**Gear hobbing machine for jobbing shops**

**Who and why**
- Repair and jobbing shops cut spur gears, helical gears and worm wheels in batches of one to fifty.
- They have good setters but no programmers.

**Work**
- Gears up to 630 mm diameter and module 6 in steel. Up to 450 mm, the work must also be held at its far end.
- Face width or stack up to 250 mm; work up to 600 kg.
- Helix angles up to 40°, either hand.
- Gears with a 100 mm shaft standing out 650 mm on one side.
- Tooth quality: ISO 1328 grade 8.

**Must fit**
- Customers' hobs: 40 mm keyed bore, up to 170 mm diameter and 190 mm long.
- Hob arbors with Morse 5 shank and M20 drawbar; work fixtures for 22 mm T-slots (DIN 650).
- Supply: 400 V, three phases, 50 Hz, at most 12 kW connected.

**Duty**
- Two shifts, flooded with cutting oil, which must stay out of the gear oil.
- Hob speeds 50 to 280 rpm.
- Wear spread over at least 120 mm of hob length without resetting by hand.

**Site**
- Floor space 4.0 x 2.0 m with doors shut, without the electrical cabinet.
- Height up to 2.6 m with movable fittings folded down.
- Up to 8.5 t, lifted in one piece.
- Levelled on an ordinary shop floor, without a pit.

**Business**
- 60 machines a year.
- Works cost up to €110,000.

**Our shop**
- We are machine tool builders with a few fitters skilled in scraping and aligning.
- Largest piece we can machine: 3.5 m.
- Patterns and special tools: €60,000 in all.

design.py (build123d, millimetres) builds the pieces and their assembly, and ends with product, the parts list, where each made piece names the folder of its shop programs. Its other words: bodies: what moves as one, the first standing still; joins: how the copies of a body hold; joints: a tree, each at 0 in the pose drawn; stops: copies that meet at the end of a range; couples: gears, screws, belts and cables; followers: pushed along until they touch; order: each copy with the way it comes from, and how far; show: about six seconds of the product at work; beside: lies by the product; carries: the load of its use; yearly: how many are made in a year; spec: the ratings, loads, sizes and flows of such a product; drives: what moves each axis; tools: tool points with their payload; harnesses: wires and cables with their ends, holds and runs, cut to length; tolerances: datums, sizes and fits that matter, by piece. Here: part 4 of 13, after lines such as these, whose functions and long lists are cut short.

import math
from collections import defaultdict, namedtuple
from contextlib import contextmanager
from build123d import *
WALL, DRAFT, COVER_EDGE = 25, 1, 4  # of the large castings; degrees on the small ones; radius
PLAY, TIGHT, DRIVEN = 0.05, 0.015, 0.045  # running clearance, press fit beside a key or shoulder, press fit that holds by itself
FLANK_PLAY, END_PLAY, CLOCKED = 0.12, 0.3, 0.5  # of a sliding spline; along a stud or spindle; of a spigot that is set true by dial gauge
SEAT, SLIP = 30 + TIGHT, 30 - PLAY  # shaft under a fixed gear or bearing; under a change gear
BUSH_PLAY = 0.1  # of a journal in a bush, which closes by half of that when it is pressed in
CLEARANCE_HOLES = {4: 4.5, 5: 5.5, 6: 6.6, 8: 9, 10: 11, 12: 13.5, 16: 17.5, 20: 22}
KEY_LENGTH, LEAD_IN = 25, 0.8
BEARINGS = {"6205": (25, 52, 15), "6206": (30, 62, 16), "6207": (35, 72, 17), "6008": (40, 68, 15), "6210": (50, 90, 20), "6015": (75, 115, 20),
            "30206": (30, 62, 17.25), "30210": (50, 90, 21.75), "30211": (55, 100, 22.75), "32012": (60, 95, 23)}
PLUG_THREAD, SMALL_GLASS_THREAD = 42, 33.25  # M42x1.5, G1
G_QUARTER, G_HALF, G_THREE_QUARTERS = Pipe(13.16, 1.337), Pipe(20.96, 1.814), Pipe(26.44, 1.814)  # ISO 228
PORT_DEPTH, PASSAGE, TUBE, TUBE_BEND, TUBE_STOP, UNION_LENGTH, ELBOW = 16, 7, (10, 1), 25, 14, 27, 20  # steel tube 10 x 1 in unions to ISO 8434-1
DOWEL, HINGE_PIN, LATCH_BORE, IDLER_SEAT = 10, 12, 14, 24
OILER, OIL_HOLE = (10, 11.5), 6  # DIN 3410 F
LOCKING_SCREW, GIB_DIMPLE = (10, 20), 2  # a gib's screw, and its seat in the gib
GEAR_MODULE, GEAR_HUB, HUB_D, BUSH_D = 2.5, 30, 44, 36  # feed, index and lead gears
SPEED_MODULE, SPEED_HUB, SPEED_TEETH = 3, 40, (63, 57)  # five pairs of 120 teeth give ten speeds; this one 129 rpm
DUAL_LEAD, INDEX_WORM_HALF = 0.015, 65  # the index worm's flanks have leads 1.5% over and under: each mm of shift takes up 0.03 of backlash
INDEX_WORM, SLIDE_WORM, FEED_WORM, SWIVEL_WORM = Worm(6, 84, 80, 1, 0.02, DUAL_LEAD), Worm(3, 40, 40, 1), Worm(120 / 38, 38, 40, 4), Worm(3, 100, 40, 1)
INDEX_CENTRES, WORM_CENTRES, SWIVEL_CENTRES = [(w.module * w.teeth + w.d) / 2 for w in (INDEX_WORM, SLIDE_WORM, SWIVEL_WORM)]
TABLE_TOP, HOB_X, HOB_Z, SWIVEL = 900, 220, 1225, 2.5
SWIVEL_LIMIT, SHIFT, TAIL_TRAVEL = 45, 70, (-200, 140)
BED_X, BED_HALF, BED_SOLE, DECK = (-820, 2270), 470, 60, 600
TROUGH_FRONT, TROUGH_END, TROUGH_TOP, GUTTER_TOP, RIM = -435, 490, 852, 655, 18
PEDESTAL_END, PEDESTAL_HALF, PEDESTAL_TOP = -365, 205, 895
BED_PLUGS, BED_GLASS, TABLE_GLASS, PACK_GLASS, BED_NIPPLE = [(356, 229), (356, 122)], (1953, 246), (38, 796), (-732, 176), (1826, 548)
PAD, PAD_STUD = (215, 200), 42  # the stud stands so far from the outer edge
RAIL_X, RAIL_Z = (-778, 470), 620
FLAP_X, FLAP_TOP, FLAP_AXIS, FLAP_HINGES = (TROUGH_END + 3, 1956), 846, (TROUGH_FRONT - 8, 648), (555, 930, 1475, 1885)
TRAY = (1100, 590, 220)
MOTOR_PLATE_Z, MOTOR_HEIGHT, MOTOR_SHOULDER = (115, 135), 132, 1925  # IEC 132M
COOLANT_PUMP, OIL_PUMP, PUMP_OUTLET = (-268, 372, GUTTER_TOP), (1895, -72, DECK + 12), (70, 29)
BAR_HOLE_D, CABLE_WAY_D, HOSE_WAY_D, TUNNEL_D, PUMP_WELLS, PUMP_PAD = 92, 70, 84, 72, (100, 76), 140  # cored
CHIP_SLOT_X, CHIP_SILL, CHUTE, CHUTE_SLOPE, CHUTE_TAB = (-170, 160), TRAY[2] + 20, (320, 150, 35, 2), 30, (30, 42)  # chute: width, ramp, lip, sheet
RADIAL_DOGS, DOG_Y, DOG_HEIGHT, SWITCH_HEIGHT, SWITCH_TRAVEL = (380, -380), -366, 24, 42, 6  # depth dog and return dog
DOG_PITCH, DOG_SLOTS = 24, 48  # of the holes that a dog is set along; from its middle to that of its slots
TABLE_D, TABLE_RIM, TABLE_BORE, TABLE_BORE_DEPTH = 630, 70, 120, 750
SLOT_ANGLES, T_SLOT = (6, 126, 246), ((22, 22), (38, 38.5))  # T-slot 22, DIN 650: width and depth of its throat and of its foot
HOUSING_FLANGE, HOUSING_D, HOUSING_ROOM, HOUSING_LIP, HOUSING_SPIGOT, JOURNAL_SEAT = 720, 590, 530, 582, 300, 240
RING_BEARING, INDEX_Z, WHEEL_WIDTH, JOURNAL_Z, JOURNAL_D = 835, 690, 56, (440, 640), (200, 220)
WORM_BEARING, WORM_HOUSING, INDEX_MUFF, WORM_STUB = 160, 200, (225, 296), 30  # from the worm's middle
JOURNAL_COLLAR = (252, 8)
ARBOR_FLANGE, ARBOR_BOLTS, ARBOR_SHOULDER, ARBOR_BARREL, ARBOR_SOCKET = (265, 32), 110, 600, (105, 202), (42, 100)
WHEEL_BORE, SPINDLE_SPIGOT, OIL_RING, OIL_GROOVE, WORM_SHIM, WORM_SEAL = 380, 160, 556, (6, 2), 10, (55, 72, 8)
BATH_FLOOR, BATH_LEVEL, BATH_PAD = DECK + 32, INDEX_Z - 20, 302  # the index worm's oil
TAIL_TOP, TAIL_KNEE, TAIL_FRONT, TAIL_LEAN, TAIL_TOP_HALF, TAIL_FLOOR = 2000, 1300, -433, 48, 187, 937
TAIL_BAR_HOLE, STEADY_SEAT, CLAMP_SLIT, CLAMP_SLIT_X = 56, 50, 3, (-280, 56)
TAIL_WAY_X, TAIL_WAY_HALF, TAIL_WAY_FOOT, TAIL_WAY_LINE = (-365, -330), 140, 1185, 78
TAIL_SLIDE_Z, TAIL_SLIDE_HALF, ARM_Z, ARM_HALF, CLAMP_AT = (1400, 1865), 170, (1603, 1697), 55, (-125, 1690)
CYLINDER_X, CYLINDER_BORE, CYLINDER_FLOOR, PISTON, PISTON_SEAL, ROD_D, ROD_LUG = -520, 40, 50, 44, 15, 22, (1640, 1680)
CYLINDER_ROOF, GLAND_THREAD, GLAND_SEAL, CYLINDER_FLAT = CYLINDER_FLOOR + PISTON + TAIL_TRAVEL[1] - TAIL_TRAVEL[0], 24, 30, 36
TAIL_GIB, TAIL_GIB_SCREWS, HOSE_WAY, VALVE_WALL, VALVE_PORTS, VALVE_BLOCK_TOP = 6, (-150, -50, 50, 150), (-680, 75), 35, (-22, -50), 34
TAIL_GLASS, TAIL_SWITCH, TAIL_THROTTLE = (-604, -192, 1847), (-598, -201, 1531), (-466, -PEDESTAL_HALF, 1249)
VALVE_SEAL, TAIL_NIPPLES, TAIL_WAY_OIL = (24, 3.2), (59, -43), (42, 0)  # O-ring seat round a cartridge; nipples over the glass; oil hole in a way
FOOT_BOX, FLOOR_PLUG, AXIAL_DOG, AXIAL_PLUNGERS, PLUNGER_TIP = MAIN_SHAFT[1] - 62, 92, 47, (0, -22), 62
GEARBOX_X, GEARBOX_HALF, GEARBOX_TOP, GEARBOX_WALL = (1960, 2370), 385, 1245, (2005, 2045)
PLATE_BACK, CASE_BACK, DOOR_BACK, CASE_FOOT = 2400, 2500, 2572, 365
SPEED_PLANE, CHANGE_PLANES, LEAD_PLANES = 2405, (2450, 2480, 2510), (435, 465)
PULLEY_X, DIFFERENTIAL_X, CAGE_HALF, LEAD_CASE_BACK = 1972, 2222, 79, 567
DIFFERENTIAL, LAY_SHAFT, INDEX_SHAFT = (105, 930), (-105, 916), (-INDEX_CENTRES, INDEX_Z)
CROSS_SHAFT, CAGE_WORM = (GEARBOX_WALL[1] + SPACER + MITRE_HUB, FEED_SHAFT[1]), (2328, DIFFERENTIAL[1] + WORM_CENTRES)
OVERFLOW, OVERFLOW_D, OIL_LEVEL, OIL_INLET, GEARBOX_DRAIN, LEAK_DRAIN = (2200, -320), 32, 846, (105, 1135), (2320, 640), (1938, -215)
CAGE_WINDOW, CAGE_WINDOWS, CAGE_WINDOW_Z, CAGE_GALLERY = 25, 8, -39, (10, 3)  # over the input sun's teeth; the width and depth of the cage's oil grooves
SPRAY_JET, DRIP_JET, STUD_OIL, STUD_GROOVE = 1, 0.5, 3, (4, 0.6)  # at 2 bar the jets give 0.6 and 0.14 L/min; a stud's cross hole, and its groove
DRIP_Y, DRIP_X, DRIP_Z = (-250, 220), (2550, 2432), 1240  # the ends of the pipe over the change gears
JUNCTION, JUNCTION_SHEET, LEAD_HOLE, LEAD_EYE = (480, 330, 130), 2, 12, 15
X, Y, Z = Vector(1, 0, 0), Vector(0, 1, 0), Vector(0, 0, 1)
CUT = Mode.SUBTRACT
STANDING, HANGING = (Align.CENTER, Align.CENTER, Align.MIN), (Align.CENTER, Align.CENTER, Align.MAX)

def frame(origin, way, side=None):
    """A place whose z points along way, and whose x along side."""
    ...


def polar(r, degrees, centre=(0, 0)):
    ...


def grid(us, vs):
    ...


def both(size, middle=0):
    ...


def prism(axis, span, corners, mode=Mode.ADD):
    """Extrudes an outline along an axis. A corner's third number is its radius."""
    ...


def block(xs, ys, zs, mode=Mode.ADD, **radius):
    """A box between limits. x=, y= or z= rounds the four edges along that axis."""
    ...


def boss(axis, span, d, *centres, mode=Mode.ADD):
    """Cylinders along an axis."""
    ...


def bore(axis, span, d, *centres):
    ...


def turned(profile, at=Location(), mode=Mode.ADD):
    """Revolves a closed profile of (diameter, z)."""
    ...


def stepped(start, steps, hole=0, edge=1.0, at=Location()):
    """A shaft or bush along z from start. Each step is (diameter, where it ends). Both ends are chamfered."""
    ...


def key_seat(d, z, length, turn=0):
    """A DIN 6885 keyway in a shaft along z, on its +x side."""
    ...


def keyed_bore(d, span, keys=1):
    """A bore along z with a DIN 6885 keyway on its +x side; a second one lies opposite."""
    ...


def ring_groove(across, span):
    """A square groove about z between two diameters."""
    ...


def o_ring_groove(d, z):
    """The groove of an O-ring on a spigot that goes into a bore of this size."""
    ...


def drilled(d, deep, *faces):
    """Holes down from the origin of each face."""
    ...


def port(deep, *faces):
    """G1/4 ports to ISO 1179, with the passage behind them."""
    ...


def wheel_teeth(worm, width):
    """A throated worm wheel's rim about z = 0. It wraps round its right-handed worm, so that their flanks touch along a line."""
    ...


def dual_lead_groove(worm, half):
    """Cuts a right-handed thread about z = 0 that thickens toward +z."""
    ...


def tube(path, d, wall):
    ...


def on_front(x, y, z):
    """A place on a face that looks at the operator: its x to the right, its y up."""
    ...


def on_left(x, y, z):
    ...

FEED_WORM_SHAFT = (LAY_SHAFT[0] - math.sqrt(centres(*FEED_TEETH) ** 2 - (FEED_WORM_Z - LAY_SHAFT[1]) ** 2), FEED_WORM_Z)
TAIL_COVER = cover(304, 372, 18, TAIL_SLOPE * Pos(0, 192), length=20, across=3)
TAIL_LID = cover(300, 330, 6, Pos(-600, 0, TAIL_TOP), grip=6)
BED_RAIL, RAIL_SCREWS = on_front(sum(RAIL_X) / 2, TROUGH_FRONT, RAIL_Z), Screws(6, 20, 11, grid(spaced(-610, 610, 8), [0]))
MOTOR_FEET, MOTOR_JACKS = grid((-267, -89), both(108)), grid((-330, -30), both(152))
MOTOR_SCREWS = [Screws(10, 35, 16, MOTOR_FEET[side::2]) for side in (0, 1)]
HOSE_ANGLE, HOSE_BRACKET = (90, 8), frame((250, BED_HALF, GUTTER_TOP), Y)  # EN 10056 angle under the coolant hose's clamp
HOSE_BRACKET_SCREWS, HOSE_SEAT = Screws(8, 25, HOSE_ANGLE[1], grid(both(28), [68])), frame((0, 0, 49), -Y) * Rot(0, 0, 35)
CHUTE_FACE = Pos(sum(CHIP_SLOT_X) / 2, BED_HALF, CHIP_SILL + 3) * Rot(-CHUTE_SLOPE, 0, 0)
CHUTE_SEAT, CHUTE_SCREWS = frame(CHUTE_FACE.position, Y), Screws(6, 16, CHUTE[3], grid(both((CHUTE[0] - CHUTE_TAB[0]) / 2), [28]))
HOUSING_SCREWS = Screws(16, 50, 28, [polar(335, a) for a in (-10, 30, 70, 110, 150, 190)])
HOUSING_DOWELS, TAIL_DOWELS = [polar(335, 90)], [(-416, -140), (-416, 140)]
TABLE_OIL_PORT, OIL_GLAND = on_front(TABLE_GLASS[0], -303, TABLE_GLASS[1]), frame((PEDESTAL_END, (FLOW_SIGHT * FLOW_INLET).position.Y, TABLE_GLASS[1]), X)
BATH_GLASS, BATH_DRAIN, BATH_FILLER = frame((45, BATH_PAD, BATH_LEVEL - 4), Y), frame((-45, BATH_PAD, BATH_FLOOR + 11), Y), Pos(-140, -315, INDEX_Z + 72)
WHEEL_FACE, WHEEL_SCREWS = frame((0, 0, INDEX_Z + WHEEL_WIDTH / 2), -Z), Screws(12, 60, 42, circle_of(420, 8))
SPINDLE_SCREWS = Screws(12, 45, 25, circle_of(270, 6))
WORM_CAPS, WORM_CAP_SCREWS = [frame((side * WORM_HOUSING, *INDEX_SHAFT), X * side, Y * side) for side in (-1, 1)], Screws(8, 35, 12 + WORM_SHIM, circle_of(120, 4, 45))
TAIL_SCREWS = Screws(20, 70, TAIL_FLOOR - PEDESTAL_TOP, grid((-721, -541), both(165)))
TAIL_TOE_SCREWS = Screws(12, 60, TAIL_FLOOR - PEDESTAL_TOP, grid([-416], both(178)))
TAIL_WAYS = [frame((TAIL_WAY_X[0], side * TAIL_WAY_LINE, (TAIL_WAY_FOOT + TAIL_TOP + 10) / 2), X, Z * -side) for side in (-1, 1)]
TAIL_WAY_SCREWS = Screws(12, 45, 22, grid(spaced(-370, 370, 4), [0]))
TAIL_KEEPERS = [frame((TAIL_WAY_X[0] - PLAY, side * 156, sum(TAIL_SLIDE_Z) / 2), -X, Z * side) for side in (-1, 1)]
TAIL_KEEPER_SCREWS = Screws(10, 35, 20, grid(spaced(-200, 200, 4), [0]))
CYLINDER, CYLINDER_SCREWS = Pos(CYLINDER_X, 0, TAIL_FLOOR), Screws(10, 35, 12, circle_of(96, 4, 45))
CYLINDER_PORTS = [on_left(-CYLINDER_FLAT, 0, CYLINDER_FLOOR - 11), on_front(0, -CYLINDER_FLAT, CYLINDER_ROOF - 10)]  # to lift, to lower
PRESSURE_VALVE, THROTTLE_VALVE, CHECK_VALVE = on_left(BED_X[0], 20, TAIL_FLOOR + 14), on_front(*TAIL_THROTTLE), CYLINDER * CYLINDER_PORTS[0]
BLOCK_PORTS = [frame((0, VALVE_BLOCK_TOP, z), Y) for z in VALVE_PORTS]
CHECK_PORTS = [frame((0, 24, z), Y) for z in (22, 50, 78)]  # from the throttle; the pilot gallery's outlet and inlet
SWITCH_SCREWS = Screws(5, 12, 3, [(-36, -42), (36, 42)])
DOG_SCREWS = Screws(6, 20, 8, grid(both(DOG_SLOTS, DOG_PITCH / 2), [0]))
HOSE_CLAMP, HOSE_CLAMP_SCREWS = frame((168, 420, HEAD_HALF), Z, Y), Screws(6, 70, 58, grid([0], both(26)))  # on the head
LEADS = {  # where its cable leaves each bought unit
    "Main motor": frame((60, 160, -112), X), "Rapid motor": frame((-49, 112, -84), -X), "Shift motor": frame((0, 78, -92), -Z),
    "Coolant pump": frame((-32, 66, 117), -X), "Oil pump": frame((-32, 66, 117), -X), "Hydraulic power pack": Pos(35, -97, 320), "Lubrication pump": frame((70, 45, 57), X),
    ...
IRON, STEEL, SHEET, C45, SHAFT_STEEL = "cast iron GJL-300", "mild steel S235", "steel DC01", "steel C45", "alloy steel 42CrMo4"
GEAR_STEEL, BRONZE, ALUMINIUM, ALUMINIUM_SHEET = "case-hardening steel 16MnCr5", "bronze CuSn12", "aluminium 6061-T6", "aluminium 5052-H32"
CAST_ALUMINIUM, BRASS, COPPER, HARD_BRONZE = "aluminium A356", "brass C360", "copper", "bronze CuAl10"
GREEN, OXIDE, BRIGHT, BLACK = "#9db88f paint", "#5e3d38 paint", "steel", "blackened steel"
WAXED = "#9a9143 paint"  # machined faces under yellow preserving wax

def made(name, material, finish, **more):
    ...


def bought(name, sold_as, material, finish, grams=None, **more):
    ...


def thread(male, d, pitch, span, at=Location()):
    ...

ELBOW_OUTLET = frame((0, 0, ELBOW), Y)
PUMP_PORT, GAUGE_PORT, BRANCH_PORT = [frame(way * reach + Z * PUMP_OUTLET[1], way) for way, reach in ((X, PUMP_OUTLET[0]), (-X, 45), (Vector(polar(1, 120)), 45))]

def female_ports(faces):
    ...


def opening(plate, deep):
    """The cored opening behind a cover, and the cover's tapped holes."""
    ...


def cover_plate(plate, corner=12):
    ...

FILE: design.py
@made("Hose bracket", STEEL, GREEN)
def make_hose_bracket():
    leg, thick = HOSE_ANGLE
    with BuildPart() as bracket:
        prism("x", both(leg / 2), [(0, 0), (0, leg), (thick, leg), (thick, thick), (leg, thick), (leg, 0)])
        HOSE_BRACKET_SCREWS.clear()
        drilled(HOSE_CLAMP_SCREWS.d, thick, *HOSE_CLAMP_SCREWS.seats([HOSE_SEAT], 0))
    return bracket.part


@made("Chip chute", SHEET, GREEN)
def make_chip_chute():  # the chips slide out over it, and the coolant drops through its slots
    (wide, ramp, lip, sheet), (tab, drop), fold = CHUTE, CHUTE_TAB, CHUTE_SLOPE - 90
    tip = polar(drop, fold)
    with BuildPart() as chute:
        block(both(wide / 2), (-ramp, -6), (0, sheet))
        block(both(wide / 2 - tab - 3), (-6, lip), (0, sheet))
        for side in (-1, 1):
            outer = (sheet * math.tan(math.radians(-fold / 2)), sheet, 2 * sheet)
            prism("x", (side * (wide / 2 - tab), side * wide / 2), [(-6, 0), (0, 0, sheet), tip, polar(sheet, fold + 90, tip), outer, (-6, sheet)])
        with BuildSketch():  # across the fall and staggered, so that all that runs down meets four slots or more
            for count, middle in ((3, -80), (4, -92)):
                with Locations((0, middle)), GridLocations((wide - 4) / count, 24, count, 4):
                    SlotOverall((wide - 4) / count - 8, 5)
        extrude(amount=sheet, mode=CUT)
        CHUTE_SCREWS.clear(CHUTE_FACE.inverse() * CHUTE_SEAT)
    return chute.part


def dog(high):
    ramp = polar(16, -30, (4, high))
    end, foot = DOG_SLOTS + DOG_PITCH / 2 + 8, DOG_SCREWS.grip
    half = [(end, 0), (end, foot), (24, foot, 7), (*ramp, 5), (4, high)]
    with BuildPart() as cam:
        prism("y", both(8), half + [(-x, *rest) for x, *rest in half[::-1]])
        with BuildSketch(), Locations(*grid(both(DOG_SLOTS), [0])):
            SlotCenterToCenter(DOG_PITCH, CLEARANCE_HOLES[DOG_SCREWS.d])
        extrude(amount=foot, mode=CUT)
    return cam.part


@made("Radial dog", C45, BLACK)
def make_radial_dog():
    return dog(DOG_HEIGHT)


@made("Axial dog", C45, BLACK)
def make_axial_dog():
    return dog(AXIAL_DOG)


@made("Levelling pad", STEEL, OXIDE)
def make_levelling_pad():
    with BuildPart() as pad:
        block(both(PAD[0] / 2), (-PAD_STUD, PAD[1] - PAD_STUD), (0, BED_SOLE), z=4)
        bore("z", (0, BED_SOLE), 16)
    return pad.part


@made("Dog rail", STEEL, "#b5ab4c paint")
def make_dog_rail():
    with BuildPart() as rail:
        block(both((RAIL_X[1] - RAIL_X[0]) / 2), both(12.5), (0, 18))
        RAIL_SCREWS.clear()
    return rail.part


@made("Way flap", SHEET, GREEN)
def make_way_flap():
    front, low = TROUGH_FRONT, FLAP_AXIS[1] + 6
    with BuildPart() as flap:
        prism("x", FLAP_X, [(front, low), (front, FLAP_TOP, 6), (front + 20, FLAP_TOP), (front + 20, FLAP_TOP - 3), (front + 3, FLAP_TOP - 3, 3), (front + 3, low)])
    return flap.part


@made("Chip tray", SHEET, GREEN, inside="#1d1a1e paint")
def make_chip_tray():
    with BuildPart() as tray:
        folded_pan(TRAY[0], TRAY[1], TRAY[2], 3)
    return tray.part


def folded_pan(long, wide, deep, sheet):
    """A floor on z = 0 with four sides folded up; the corners are welded."""
    for axis, half, run in (("x", wide / 2, long / 2), ("y", long / 2, wide / 2)):
        side = [(half, 0, 2 * sheet), (half, deep), (half - sheet, deep), (half - sheet, sheet, sheet)]
        prism(axis, both(run - 2 * sheet), side + [(-u, *rest) for u, *rest in side[::-1]])
    for side in (-1, 1):
        block((side * (long / 2 - sheet), side * long / 2), both(wide / 2), (3 * sheet, deep))
        block(both(long / 2 - sheet - 0.5), (side * (wide / 2 - sheet), side * wide / 2), (3 * sheet, deep))


@made("Motor plate", STEEL, GREEN)
def make_motor_plate():
    with BuildPart() as plate:
        block((-355, -5), both(175), (MOTOR_PLATE_Z[0] - MOTOR_PLATE_Z[1], 0), z=15)
        bore("z", both(30), 17.5, *MOTOR_JACKS)
        for pattern in MOTOR_SCREWS:
            pattern.tap()
    return plate.part


def make_data_plate(wide, high):
    with BuildPart() as plate:
        block(both(wide / 2), both(high / 2), (0, 1.5), z=3)
    return plate.part


# ---------------------------------------------------------------- Table
@made("Table housing", IRON, OXIDE)
def make_table_housing():
    with BuildPart() as housing:
        spigot, flange, lip = HOUSING_SPIGOT - CLOCKED, DECK + HOUSING_SCREWS.grip, RING_BEARING + 8  # the lip is half of the labyrinth
        turned([(JOURNAL_SEAT, JOURNAL_Z[0]), (284, JOURNAL_Z[0]), (284, DECK - WALL), (spigot, DECK - WALL), (spigot, DECK), (HOUSING_FLANGE, DECK), (HOUSING_FLANGE, flange),
                (HOUSING_D, flange), (HOUSING_D, lip), (HOUSING_LIP, lip), (HOUSING_LIP, RING_BEARING), (JOURNAL_SEAT, RING_BEARING)])
        block(both(WORM_HOUSING), both(72, -INDEX_CENTRES), (DECK, INDEX_Z + 72), x=20)
        block((-75, 80), (HOUSING_ROOM / 2, BATH_PAD), (flange, BATH_LEVEL + 30))
        weir = BATH_LEVEL  # keeps the worm in oil; what runs over feeds the journal
        turned([(0, JOURNAL_Z[1]), (256, JOURNAL_Z[1]), (256, weir), (290, weir), (290, BATH_FLOOR), (HOUSING_ROOM, BATH_FLOOR), (HOUSING_ROOM, RING_BEARING), (0, RING_BEARING)], mode=CUT)
        ring_groove(both(OIL_GROOVE[0], OIL_RING), (RING_BEARING - OIL_GROOVE[1], RING_BEARING))
        ring = -math.sqrt((OIL_RING / 2) ** 2 - TABLE_GLASS[0] ** 2)
        boss("y", (TABLE_OIL_PORT.position.Y, ring), 36, TABLE_GLASS)
        drilled(10, 12, TABLE_OIL_PORT)  # M10x1
        bore("y", (TABLE_OIL_PORT.position.Y, ring), 4, TABLE_GLASS)
        bore("z", (TABLE_GLASS[1] - 4, RING_BEARING), 5, (TABLE_GLASS[0], ring))
        drilled(SMALL_GLASS_THREAD, 50, BATH_GLASS)
        drilled(G_HALF.d, 50, BATH_DRAIN, BATH_FILLER)
        bore("x", both(WORM_HOUSING), BEARINGS["30211"][1], INDEX_SHAFT)
        for side in (-1, 1):
            block((side * WORM_HOUSING, side * 360), (-360, 75 - INDEX_CENTRES), (DECK + 14, INDEX_Z), CUT)
        WORM_CAP_SCREWS.tap(*WORM_CAPS, spare=WORM_SHIM)
        HOUSING_SCREWS.clear(Pos(0, 0, DECK))
        bore("z", (DECK, DECK + HOUSING_SCREWS.grip), DOWEL, *HOUSING_DOWELS)
    return housing.part


@made("Journal bush", BRONZE, "bronze")
def make_journal_bush():  # taper 1 in 10, scraped to the spindle once it is pressed in; its collar is an oil cup
    long = JOURNAL_Z[1] - JOURNAL_Z[0]
    with BuildPart() as bush:
        seat, (collar, thick) = JOURNAL_SEAT + 2 * DRIVEN, JOURNAL_COLLAR
        turned([(JOURNAL_D[0], 0), (JOURNAL_SEAT - 2, 0), (seat, 3), (seat, long), (collar, long), (collar, long + thick), (JOURNAL_D[1] + 2 * thick, long + thick), (JOURNAL_D[1], long)])
    return bush.part


@made("Table", IRON, WAXED)
def make_table():
    seat, bearing = INDEX_Z + WHEEL_WIDTH / 2 - TABLE_TOP, RING_BEARING - TABLE_TOP
    with BuildPart() as table:
        turned([(TABLE_BORE, 0), (TABLE_D - 4, 0), (TABLE_D, -2), (TABLE_D, -TABLE_RIM), (594, -TABLE_RIM), (594, bearing), (470, bearing), (470, seat),
                (WHEEL_BORE - CLOCKED, seat), (WHEEL_BORE - CLOCKED, seat - 8), (355, seat - 8), (355, -100), (310, -100), (310, seat),
                (SPINDLE_SPIGOT, seat), (SPINDLE_SPIGOT, seat + 9), (TABLE_BORE, seat + 9)])
        ring_groove((579, 594), (bearing, bearing + 10))  # labyrinth
        (throat, neck), (foot, deep) = T_SLOT
        for angle in SLOT_ANGLES:
            with Locations(Rot(0, 0, angle) * Pos(TABLE_D / 4, 0, 0)):
                Box(TABLE_D / 2 + 2, throat, deep, align=HANGING, mode=CUT)
                with Locations((0, 0, -neck)):
                    Box(TABLE_D / 2 + 2, foot, deep - neck, align=HANGING, mode=CUT)
        WHEEL_SCREWS.tap(frame((0, 0, seat), -Z))
        SPINDLE_SCREWS.tap(frame((0, 0, seat), -Z))
    return table.part


TABLE_NUT = INDEX_Z + WHEEL_WIDTH / 2 - JOURNAL_Z[0] + END_PLAY  # along the spindle
TABLE_NUT_LOCK = Rot(0, 0, 45) * frame((115, 0, 13), X)


@made("Table nut", C45, BLACK, threads=[thread(False, 150, 2, (0, 26))])
def make_table_nut():  # keeps the table from lifting
    with BuildPart() as nut:
        stepped(0, [(230, 26)], 150, 2)
        drilled(12, 16, *[Rot(0, 0, angle) * frame((115, 0, 13), X) for angle in range(0, 360, 90)])  # for a pin spanner
        drilled(10, 45, TABLE_NUT_LOCK)
    return nut.part

@made("Table spindle", IRON, BRIGHT, threads=[thread(True, 150, 2, (TABLE_NUT + 4, TABLE_NUT + 30))])
def make_table_spindle():
    depth = lambda z: INDEX_Z + WHEEL_WIDTH / 2 - z
    end, small, large = depth(TABLE_TOP - TABLE_BORE_DEPTH), JOURNAL_D[0] - BUSH_PLAY, JOURNAL_D[1] - BUSH_PLAY
    with BuildPart() as spindle:
        turned([(TABLE_BORE, -8), (SPINDLE_SPIGOT - PLAY, -8), (SPINDLE_SPIGOT - PLAY, 0), (305, 0), (305, 25), (large, 25), (large, depth(JOURNAL_Z[1])),
                (small, TABLE_NUT), (146, TABLE_NUT), (146, TABLE_NUT + 4), (150, TABLE_NUT + 4), (150, TABLE_NUT + 30), (145, TABLE_NUT + 30), (145, end), (TABLE_BORE, end)])
        SPINDLE_SCREWS.clear()
    return spindle.part


@made("Index wheel", BRONZE, "bronze")
def make_index_wheel():
    with BuildPart() as wheel:
        wheel_teeth(INDEX_WORM, WHEEL_WIDTH)
        bore("z", both(WHEEL_WIDTH), WHEEL_BORE)
        WHEEL_SCREWS.clear(Pos(0, 0, -WHEEL_WIDTH / 2))
    return wheel.part


MUFF_KEYS = INDEX_MUFF[0] + WORM_STUB / 2, INDEX_MUFF[0] + WORM_STUB + 18  # on the worm and on the index shaft
WORM_CAP_REACH = WORM_BEARING + BEARINGS["30211"][2] - WORM_HOUSING
WORM_CAP_RING = WORM_CAP_REACH + 4


@made("Index worm", GEAR_STEEL, BRIGHT)
def make_index_worm():
    with BuildPart() as worm:
        stepped(-WORM_BEARING - 22, [(55 + TIGHT, -WORM_BEARING), (62, -INDEX_WORM_HALF), (INDEX_WORM.d + 2 * INDEX_WORM.module, INDEX_WORM_HALF), (62, WORM_BEARING),
                                     (55 + TIGHT, INDEX_MUFF[0]), (SEAT, INDEX_MUFF[0] + WORM_STUB)])
        key_seat(30, MUFF_KEYS[0], KEY_LENGTH)
        dual_lead_groove(INDEX_WORM, INDEX_WORM_HALF)
    return worm.part


def worm_cap():
    stepped(WORM_CAP_REACH, [(BEARINGS["30211"][1] - PLAY, WORM_SHIM), (140, WORM_CAP_SCREWS.grip)])
    bore("z", (WORM_CAP_REACH, 0), 86)
    o_ring_groove(BEARINGS["30211"][1], WORM_CAP_RING)
    WORM_CAP_SCREWS.clear()


@made("Worm end cap", C45, BLACK)
def make_worm_end_cap():
    with BuildPart() as cap:
        worm_cap()
    return cap.part


@made("Worm seal cap", C45, BLACK)
def make_worm_seal_cap():
    with BuildPart() as cap:
        worm_cap()
        bore("z", (0, WORM_CAP_SCREWS.grip), 58)
        drilled(WORM_SEAL[1], WORM_SEAL[2], Pos(0, 0, WORM_CAP_SCREWS.grip))
    return cap.part


@made("Worm shim", C45, BRIGHT)
def make_worm_shim():  # a horseshoe, drawn out upward with all else in place; the pair's sum sets the bearings' play, and its difference the worm's backlash
    gap = BEARINGS["30211"][1] + 1
    with BuildPart() as shim:
        boss("z", (0, WORM_SHIM), 140)
        bore("z", (0, WORM_SHIM), gap)
        block(both(gap / 2), (-gap, 0), (0, WORM_SHIM), CUT)
        block(both(gap), (-gap, -44), (0, WORM_SHIM), CUT)
        WORM_CAP_SCREWS.clear()
    return shim.part


@made("Index coupling", C45, BLACK)
def make_index_coupling():  # fast on the worm; it slides on the index shaft as the worm is shifted
    span = (0, INDEX_MUFF[1] - INDEX_MUFF[0])
    with BuildPart() as muff:
        stepped(0, [(56, span[1])])
        keyed_bore(30, span)
        bore("y", (0, 28), 8, (0, WORM_STUB / 2))
    return muff.part


@made("Arbor foot", IRON, WAXED)
def make_arbor_foot():
    flange, thick = ARBOR_FLANGE
    with BuildPart() as foot:
        stepped(-15, [(TABLE_BORE - CLOCKED, 0), (flange, thick), ARBOR_BARREL])
        drilled(ARBOR_SOCKET[0], ARBOR_SOCKET[1] + 4, Pos(0, 0, ARBOR_BARREL[1]))
        with BuildSketch(), PolarLocations(ARBOR_BOLTS + 20, 6, SLOT_ANGLES[0]):
            SlotCenterToCenter(40, 18)
        extrude(amount=thick, mode=CUT)
    return foot.part


@made("Work arbor", C45, WAXED, threads=[thread(True, 36, 4, (ARBOR_SHOULDER + 30, ARBOR_SHOULDER + 82))])
def make_work_arbor():
    seat = ARBOR_BARREL[1]
    with BuildPart() as arbor:
        stepped(seat - ARBOR_SOCKET[1], [(ARBOR_SOCKET[0] + 3 * TIGHT, seat), (48, ARBOR_SHOULDER), (36, ARBOR_SHOULDER + 82), (SLIP, ARM_Z[0] - TABLE_TOP + 50)])
    return arbor.part


@made("Work collar", C45, BLACK)
def make_work_collar():
    with BuildPart() as collar:
        stepped(0, [(42, 42)], 36.2, 0.5)
    return collar.part


def t_bolt(head, thick, long):
    with BuildPart() as bolt:
        block(both(8.6), both(8.6), (0, 20))
        block(both(head / 2), both(head / 2), (-thick, 0))
        turned([(0, -thick), (head + 8, -thick), (head + 8, 0), (22, 0), (22, 20), (0, 20)], mode=Mode.INTERSECT)
        stepped(0, [(16, long)])
    return bolt.part


@made("T-bolt", C45, BLACK, threads=[thread(True, 16, 2, (30, 80))])
def make_t_bolt():
    return t_bolt(32, 13, 80)


@made("Swivel bolt", C45, BLACK, threads=[thread(True, 16, 2, (35, 85))])
def make_swivel_bolt():
    return t_bolt(28, 9.5, 85)


# ---------------------------------------------------------------- Tailstock
def tail_section(z, inset=0):
    rise = max(z - TAIL_KNEE, 0) / (TAIL_TOP - TAIL_KNEE)
    back, half = BED_X[0] + rise * TAIL_LEAN + inset, PEDESTAL_HALF + rise * (TAIL_TOP_HALF - PEDESTAL_HALF) - inset
    with BuildSketch(Plane.XY.offset(z)) as section, Locations(((back + TAIL_FRONT - inset) / 2, 0)):
        RectangleRounded(TAIL_FRONT - inset - back, 2 * half, 22 - inset / 2)
    return section.sketch


@made("Tailstock column", IRON, GREEN)
def make_tailstock_column():
    with BuildPart() as column:
        loft([tail_section(z) for z in (PEDESTAL_TOP, TAIL_KNEE, TAIL_TOP - 8)] + [tail_section(TAIL_TOP, 8)], ruled=True)
        block((TAIL_FRONT - 30, -398), both(PEDESTAL_HALF), (PEDESTAL_TOP, TAIL_FLOOR))
        block((TAIL_FRONT - 10, TAIL_WAY_X[0]), both(110), (TAIL_WAY_FOOT - 20, TAIL_TOP))
        loft([tail_section(z, 20) for z in (TAIL_FLOOR, TAIL_KNEE, TAIL_TOP - 20)], ruled=True, mode=CUT)
        block((TAIL_FRONT - 60, TAIL_WAY_X[0]), both(45), (TAIL_WAY_FOOT + 30, TAIL_TOP), CUT)  # the slide's lug runs here
        opening(TAIL_LID, 20)
        opening(TAIL_COVER, 22)
        for x, y in TAIL_SCREWS.points:
            block(both(51, x), (math.copysign(140, y), math.copysign(PEDESTAL_HALF, y)), (TAIL_FLOOR, TAIL_FLOOR + 87), CUT, y=14)
        bore("y", both(PEDESTAL_HALF), TAIL_BAR_HOLE, (-531, 1771))  # for a lifting bar
        x, y, z = TAIL_GLASS
        boss("y", (y, y + 10), 56, (x, z))
        boss("y", (y - 1, y + 10), 24, *[(x, z + up) for up in TAIL_NIPPLES])
        bore("y", (y, y + 30), SMALL_GLASS_THREAD, (x, z))
        bore("y", (y - 1, y + 30), 10, *[(x, z + up) for up in TAIL_NIPPLES])
        x, y, z = TAIL_SWITCH
        block(both(48, x), (y, y + 10), both(55, z), y=5)
        SWITCH_SCREWS.tap(on_front(*TAIL_SWITCH))
        drilled(LEAD_HOLE, 30, on_front(*TAIL_SWITCH) * Pos(LEADS["Tailstock switch"].position))
        x, y, z = TAIL_THROTTLE
        block((x - 30, x + 20), (y + 15, y + VALVE_WALL), both(35, z))
        block((x - 30, x + 19), (y + VALVE_WALL, y + VALVE_WALL + 72), (z - 20, z + 40), CUT)
        block((BED_X[0] + 15, BED_X[0] + VALVE_WALL), both(30, PRESSURE_VALVE.position.Y), (TAIL_FLOOR, TAIL_FLOOR + 55))
        block((BED_X[0] + VALVE_WALL, BED_X[0] + VALVE_WALL + 72), both(22, PRESSURE_VALVE.position.Y), (TAIL_FLOOR - 6, TAIL_FLOOR), CUT)
        drilled(21, VALVE_WALL, PRESSURE_VALVE, THROTTLE_VALVE)
        bore("z", (PEDESTAL_TOP, TAIL_FLOOR), HOSE_WAY_D, HOSE_WAY)
        bore("z", (PEDESTAL_TOP, TAIL_FLOOR), DOWEL, *TAIL_DOWELS)
        TAIL_SCREWS.clear(Pos(0, 0, PEDESTAL_TOP))
        TAIL_TOE_SCREWS.clear(Pos(0, 0, PEDESTAL_TOP))
        drilled(CYLINDER_SCREWS.d, TAIL_FLOOR - PEDESTAL_TOP, *CYLINDER_SCREWS.seats([CYLINDER], 0))
        TAIL_WAY_SCREWS.tap(*TAIL_WAYS)
        drilled(2 * OIL_HOLE, TAIL_WAY_X[0] - TAIL_FRONT + 20, *[face * Pos(*TAIL_WAY_OIL) for face in TAIL_WAYS])  # for the tubes from the nipples
    return column.part


@made("Tailstock way", C45, WAXED)
def make_tailstock_way():
    with BuildPart() as way:
        block(both((TAIL_TOP + 10 - TAIL_WAY_FOOT) / 2), (-30, TAIL_WAY_HALF - TAIL_WAY_LINE), (0, TAIL_WAY_X[1] - TAIL_WAY_X[0]))
        TAIL_WAY_SCREWS.clear()
        bore("z", (0, TAIL_WAY_X[1] - TAIL_WAY_X[0]), OIL_HOLE, TAIL_WAY_OIL)  # the oil tube is sealed into it, and the slide always covers it
    return way.part


@made("Tailstock lid", STEEL, GREEN)
def make_tailstock_lid():
    with BuildPart() as plate:
        cover_plate(TAIL_LID)
    return plate.part


@made("Tailstock cover", IRON, GREEN)
def make_tailstock_cover():
    with BuildPart() as plate:
        cover_plate(TAIL_COVER, 20)
        bore("z", (0, TAIL_COVER.thick), 10, (20 - TAIL_COVER.wide / 2, 0))
    return plate.part


@made("Tailstock slide", IRON, GREEN, threads=[thread(False, 16, 2, (2, ARM_HALF), frame((CLAMP_AT[0], 0, CLAMP_AT[1]), Y))])
def make_tailstock_slide():
    low, top = TAIL_SLIDE_Z
    face = TAIL_WAY_X[1] + 35
    with BuildPart() as slide:
        prism("z", TAIL_SLIDE_Z, [(TAIL_WAY_X[0] - PLAY, -TAIL_SLIDE_HALF), (face, -TAIL_SLIDE_HALF, 10), (face, TAIL_SLIDE_HALF, 10), (TAIL_WAY_X[0] - PLAY, TAIL_SLIDE_HALF)])
        block((TAIL_WAY_X[0] - 1, TAIL_WAY_X[1]), (-TAIL_WAY_HALF - PLAY, TAIL_WAY_HALF + PLAY + TAIL_GIB), TAIL_SLIDE_Z, CUT)
        prism("y", both(ARM_HALF), [(face, low), (-190, low, 12), (-190, ARM_Z[0], 12), (0, ARM_Z[0]), (0, ARM_Z[1]), (-52, ARM_Z[1] + 14), (-148, top, 12), (face, top)])
        boss("z", ARM_Z, 2 * ARM_HALF)
        boss("y", (-ARM_HALF - 10, -ARM_HALF), 66, CLAMP_AT)
        block((CYLINDER_X - 30, face), both(35), ROD_LUG, z=20)
        bore("z", ROD_LUG, 17.5, (CYLINDER_X, 0))
        bore("z", (ARM_Z[0], top), STEADY_SEAT)
        block(CLAMP_SLIT_X, both(CLAMP_SLIT / 2), (ARM_Z[0], top), CUT)  # the lever draws this slit shut
        bore("y", (-ARM_HALF - 10, 0), 17.5, CLAMP_AT)
        bore("y", (0, ARM_HALF), 16, CLAMP_AT)
        bore("y", (TAIL_WAY_HALF, TAIL_SLIDE_HALF), LOCKING_SCREW[0], *[(sum(TAIL_WAY_X) / 2, sum(TAIL_SLIDE_Z) / 2 + up) for up in TAIL_GIB_SCREWS])
        TAIL_KEEPER_SCREWS.tap(*TAIL_KEEPERS)
    return slide.part


def keeper(long, across, thick, screws):
    block(both(long / 2), across, (0, thick))
    chamfer(edges().filter_by(Axis.X).group_by(Axis.Z)[-1], 2)
    screws.clear()


@made("Tailstock keeper", C45, WAXED)
def make_tailstock_keeper():
    with BuildPart() as strip:
        keeper(TAIL_SLIDE_Z[1] - TAIL_SLIDE_Z[0], (-42, 14), TAIL_KEEPER_SCREWS.grip, TAIL_KEEPER_SCREWS)
    return strip.part


@made("Tailstock gib", IRON, BRIGHT)
def make_tailstock_gib():
    with BuildPart() as strip:
        gib(TAIL_SLIDE_Z[1] - TAIL_SLIDE_Z[0], TAIL_WAY_X[1] - TAIL_WAY_X[0] - 0.2, TAIL_GIB_SCREWS, TAIL_GIB)
    return strip.part


@made("Steady bush", BRONZE, "bronze")
def make_steady_bush():
    with BuildPart() as bush:
        stepped(-5, [(62, 0), (STEADY_SEAT - 0.03, 85)], 30)
    return bush.part


@made("Clamp screw", C45, WAXED, threads=[thread(True, 16, 2, (-60, -110)), thread(False, 10, 1.5, (6, 23), frame((0, 0, 22), -Y))])
def make_clamp_screw():
    with BuildPart() as screw:
        stepped(-110, [(16, 0), (50, 38), (30, 46)], edge=2)
        block(both(12), (-26, -23), (8, 36), CUT)
        bore("y", (-25, -3), 10, (0, 22))
    return screw.part


@made("Clamp lever", C45, "#d9d39a paint", threads=[thread(True, 10, 1.5, (-13, -3)), thread(True, 8, 1.25, (140.5, 151))])
def make_clamp_lever():
    with BuildPart() as lever:
        stepped(-13, [(10, -3), (7.7, 0), (16, 138), (6, 140.5), (8, 151)])
    return lever.part


CYLINDER_TOP = CYLINDER_ROOF + GLAND_THREAD


@made("Cylinder barrel", C45, BLACK, threads=[thread(False, 45, 1.5, (CYLINDER_ROOF, CYLINDER_TOP)), *female_ports(CYLINDER_PORTS)])
def make_cylinder_barrel():
    with BuildPart() as barrel:
        heads = 2 * CYLINDER_FLAT + 4
        stepped(0, [(115, CYLINDER_SCREWS.grip), (heads, CYLINDER_FLOOR + 10), (56, CYLINDER_ROOF - 30), (heads, CYLINDER_TOP)])
        bore("z", (CYLINDER_FLOOR - 18, CYLINDER_FLOOR), 20)
        bore("z", (CYLINDER_FLOOR, CYLINDER_ROOF), CYLINDER_BORE)
        bore("z", (CYLINDER_ROOF, CYLINDER_TOP), 45)
        drilled(22, 4, *[face * Pos(0, 0, 4) for face in CYLINDER_PORTS])
        drilled(G_QUARTER.d, PORT_DEPTH - 1, *CYLINDER_PORTS)
        drilled(PASSAGE, CYLINDER_FLAT, *CYLINDER_PORTS)
        CYLINDER_SCREWS.clear()
    return barrel.part


@made("Cylinder gland", BRONZE, "bronze", threads=[thread(True, 45, 1.5, (3, GLAND_THREAD - 3))])
def make_cylinder_gland():
    collar = GLAND_THREAD + 2  # bears on a copper ring
    with BuildPart() as gland:
        stepped(0, [(42, 3), (45, GLAND_THREAD - 3), (42.5, collar), (62, collar + 12)], ROD_D)
        for side in (-1, 1):
            block(both(31), (side * 27.5, side * 31), (collar + 4, collar + 12), CUT)
        bore("z", both(2, GLAND_SEAL), ROD_D + 5)
    return gland.part


@bought("Sealing ring", "copper sealing ring DIN 7603 A 45 x 52 x 2", COPPER, "copper", 9)
def make_sealing_ring():
    return plain_ring(52, 45.3, 2)


@made("Piston", IRON, BRIGHT, threads=[thread(False, 16, 2, (PISTON, PISTON - 26))])
def make_piston():
    with BuildPart() as piston:
        stepped(0, [(CYLINDER_BORE - PLAY, 2 * PISTON_SEAL - 2), (30, PISTON)])
        ring_groove((CYLINDER_BORE - 5, CYLINDER_BORE), both(2, PISTON_SEAL))
        bore("z", (PISTON - 31, PISTON), 16)
    return piston.part


ROD_FOOT = TAIL_FLOOR + CYLINDER_FLOOR - TAIL_TRAVEL[0] + PISTON
ROD_LENGTH = ROD_LUG[0] - ROD_FOOT


@made("Piston rod", C45, "chrome", threads=[thread(True, 16, 2, (-24, -4)), thread(True, 16, 2, (ROD_LENGTH + 30, ROD_LENGTH + 62))])
def make_piston_rod():
    with BuildPart() as piston_rod:
        stepped(-24, [(16, -4), (13, 0), (ROD_D - PLAY, ROD_LENGTH), (16, ROD_LENGTH + 62)])
    return piston_rod.part


@made("Valve block", C45, BLACK, threads=[thread(False, 20, 1.5, (-VALVE_SEAL[1], -16)), *female_ports(BLOCK_PORTS)])
def make_valve_block():
    with BuildPart() as body:
        block(both(16), (-16, VALVE_BLOCK_TOP), (-66, 0))
        for d, deep in (VALVE_SEAL, (20, 16), (18.5, 30), (16, 56)):
            bore("z", (-deep, 0), d)
        port(VALVE_BLOCK_TOP, *BLOCK_PORTS)
    return body.part


def arch(start, end, top):
    """The corners of a tube between two unions that look up."""
    a, b = [(union * Pos(0, 0, TUBE_STOP)).position for union in (start, end)]
    return [a, Vector(a.X, a.Y, top), Vector(b.X, b.Y, top), b]


VALVE_BLOCKS = [valve * Pos(0, 0, -VALVE_WALL) for valve in (PRESSURE_VALVE, THROTTLE_VALVE)]
OIL_INLETS = [on_left(GEARBOX_WALL[0], *OIL_INLET), frame((GEARBOX_WALL[1], *OIL_INLET), X)]  # outside, inside
SPRAY_OUTLET, DRIP_PORTS = on_left(GEARBOX_X[1], DRIP_Y[0], OIL_INLET[1]), [frame((PLATE_BACK, y, OIL_INLET[1]), X) for y in DRIP_Y]  # the second drip port is blind
TUBE_RUNS = {
    "Pressure pipe": arch(VALVE_BLOCKS[0] * BLOCK_PORTS[1], CHECK_VALVE * CHECK_PORTS[2], 1085),
    "Throttle pipe": arch(CHECK_VALVE * CHECK_PORTS[0], VALVE_BLOCKS[1] * BLOCK_PORTS[0], 1460),  # meters the oil that leaves the loaded side
    "Cylinder pipe": arch(CHECK_VALVE * CHECK_PORTS[1], CYLINDER * CYLINDER_PORTS[1] * ELBOW_OUTLET, 1440),
    "Gearbox oil pipe": arch(Pos(OIL_PUMP) * PUMP_PORT * ELBOW_OUTLET, OIL_INLETS[0] * ELBOW_OUTLET, 1200),
    "Spray pipe": [Vector(x, y, OIL_INLET[1]) for x, y in ((GEARBOX_WALL[1] + TUBE_STOP, OIL_INLET[0]), *grid([GEARBOX_X[1] - 10], (OIL_INLET[0], -60)),
                                                           *grid([CROSS_SHAFT[0]], (-60, DRIP_Y[0])), (GEARBOX_X[1] - TUBE_STOP, DRIP_Y[0]))],
}
SPRAY_JETS = [Vector(*at, OIL_INLET[1]) for at in grid((DIFFERENTIAL_X + CAGE_WINDOW_Z, DIFFERENTIAL_X, CAGE_WORM[0] - 8), [DIFFERENTIAL[0]]) + [(CROSS_SHAFT[0], FEED_WORM_SHAFT[0])]]
DRIP_LEGS = [[Vector(PLATE_BACK + 4, y, OIL_INLET[1]), Vector(x, y, OIL_INLET[1]), Vector(x, y, DRIP_Z)] for x, y in zip(DRIP_X, DRIP_Y)]
DRIP_RUN = DRIP_LEGS[0] + DRIP_LEGS[1][::-1]  # it crosses all four planes of the change gears, and has a jet in each
DRIP_JETS = [DRIP_RUN[2] + (DRIP_RUN[3] - DRIP_RUN[2]) * (DRIP_X[0] - x) / (DRIP_X[0] - DRIP_X[1]) for x in [plane + GEAR_HUB / 2 for plane in CHANGE_PLANES] + [SPEED_PLANE + SPEED_HUB - 7]]


def tube_line(corners, radius=TUBE_BEND):
    with BuildLine(mode=Mode.PRIVATE) as path:
        FilletPolyline(*corners, radius=radius)
    return path.wire()


@made("Pressure pipe", STEEL, "zinc steel")
def make_pressure_pipe():
    with BuildPart() as pipe:
        tube(tube_line(TUBE_RUNS["Pressure pipe"]), *TUBE)
    return pipe.part


@made("Throttle pipe", STEEL, "zinc steel")
def make_throttle_pipe():
    with BuildPart() as pipe:
        tube(tube_line(TUBE_RUNS["Throttle pipe"]), *TUBE)
    return pipe.part


@made("Cylinder pipe", STEEL, "zinc steel")
def make_cylinder_pipe():
    with BuildPart() as pipe:
        tube(tube_line(TUBE_RUNS["Cylinder pipe"]), *TUBE)
    return pipe.part


@made("Gearbox oil pipe", STEEL, "zinc steel")
def make_gearbox_oil_pipe():
    with BuildPart() as pipe:
        tube(tube_line(TUBE_RUNS["Gearbox oil pipe"]), *TUBE)
    return pipe.part


@made("Spray pipe", STEEL, "zinc steel")
def make_spray_pipe():  # its jets play on the differential's windows, its gallery, its worm and the feed worm; it goes on to the change gears
    with BuildPart() as pipe:
        tube(tube_line(TUBE_RUNS["Spray pipe"]), *TUBE)
        drilled(SPRAY_JET, TUBE[0], *map(Pos, SPRAY_JETS))
    return pipe.part


@made("Drip pipe", COPPER, "copper")
def make_drip_pipe():  # over the change gears
    with BuildPart() as pipe:
        tube(tube_line(DRIP_RUN, OIL_PIPE_BEND), *OIL_PIPE)
        drilled(DRIP_JET, OIL_PIPE[0], *map(Pos, DRIP_JETS))
    return pipe.part
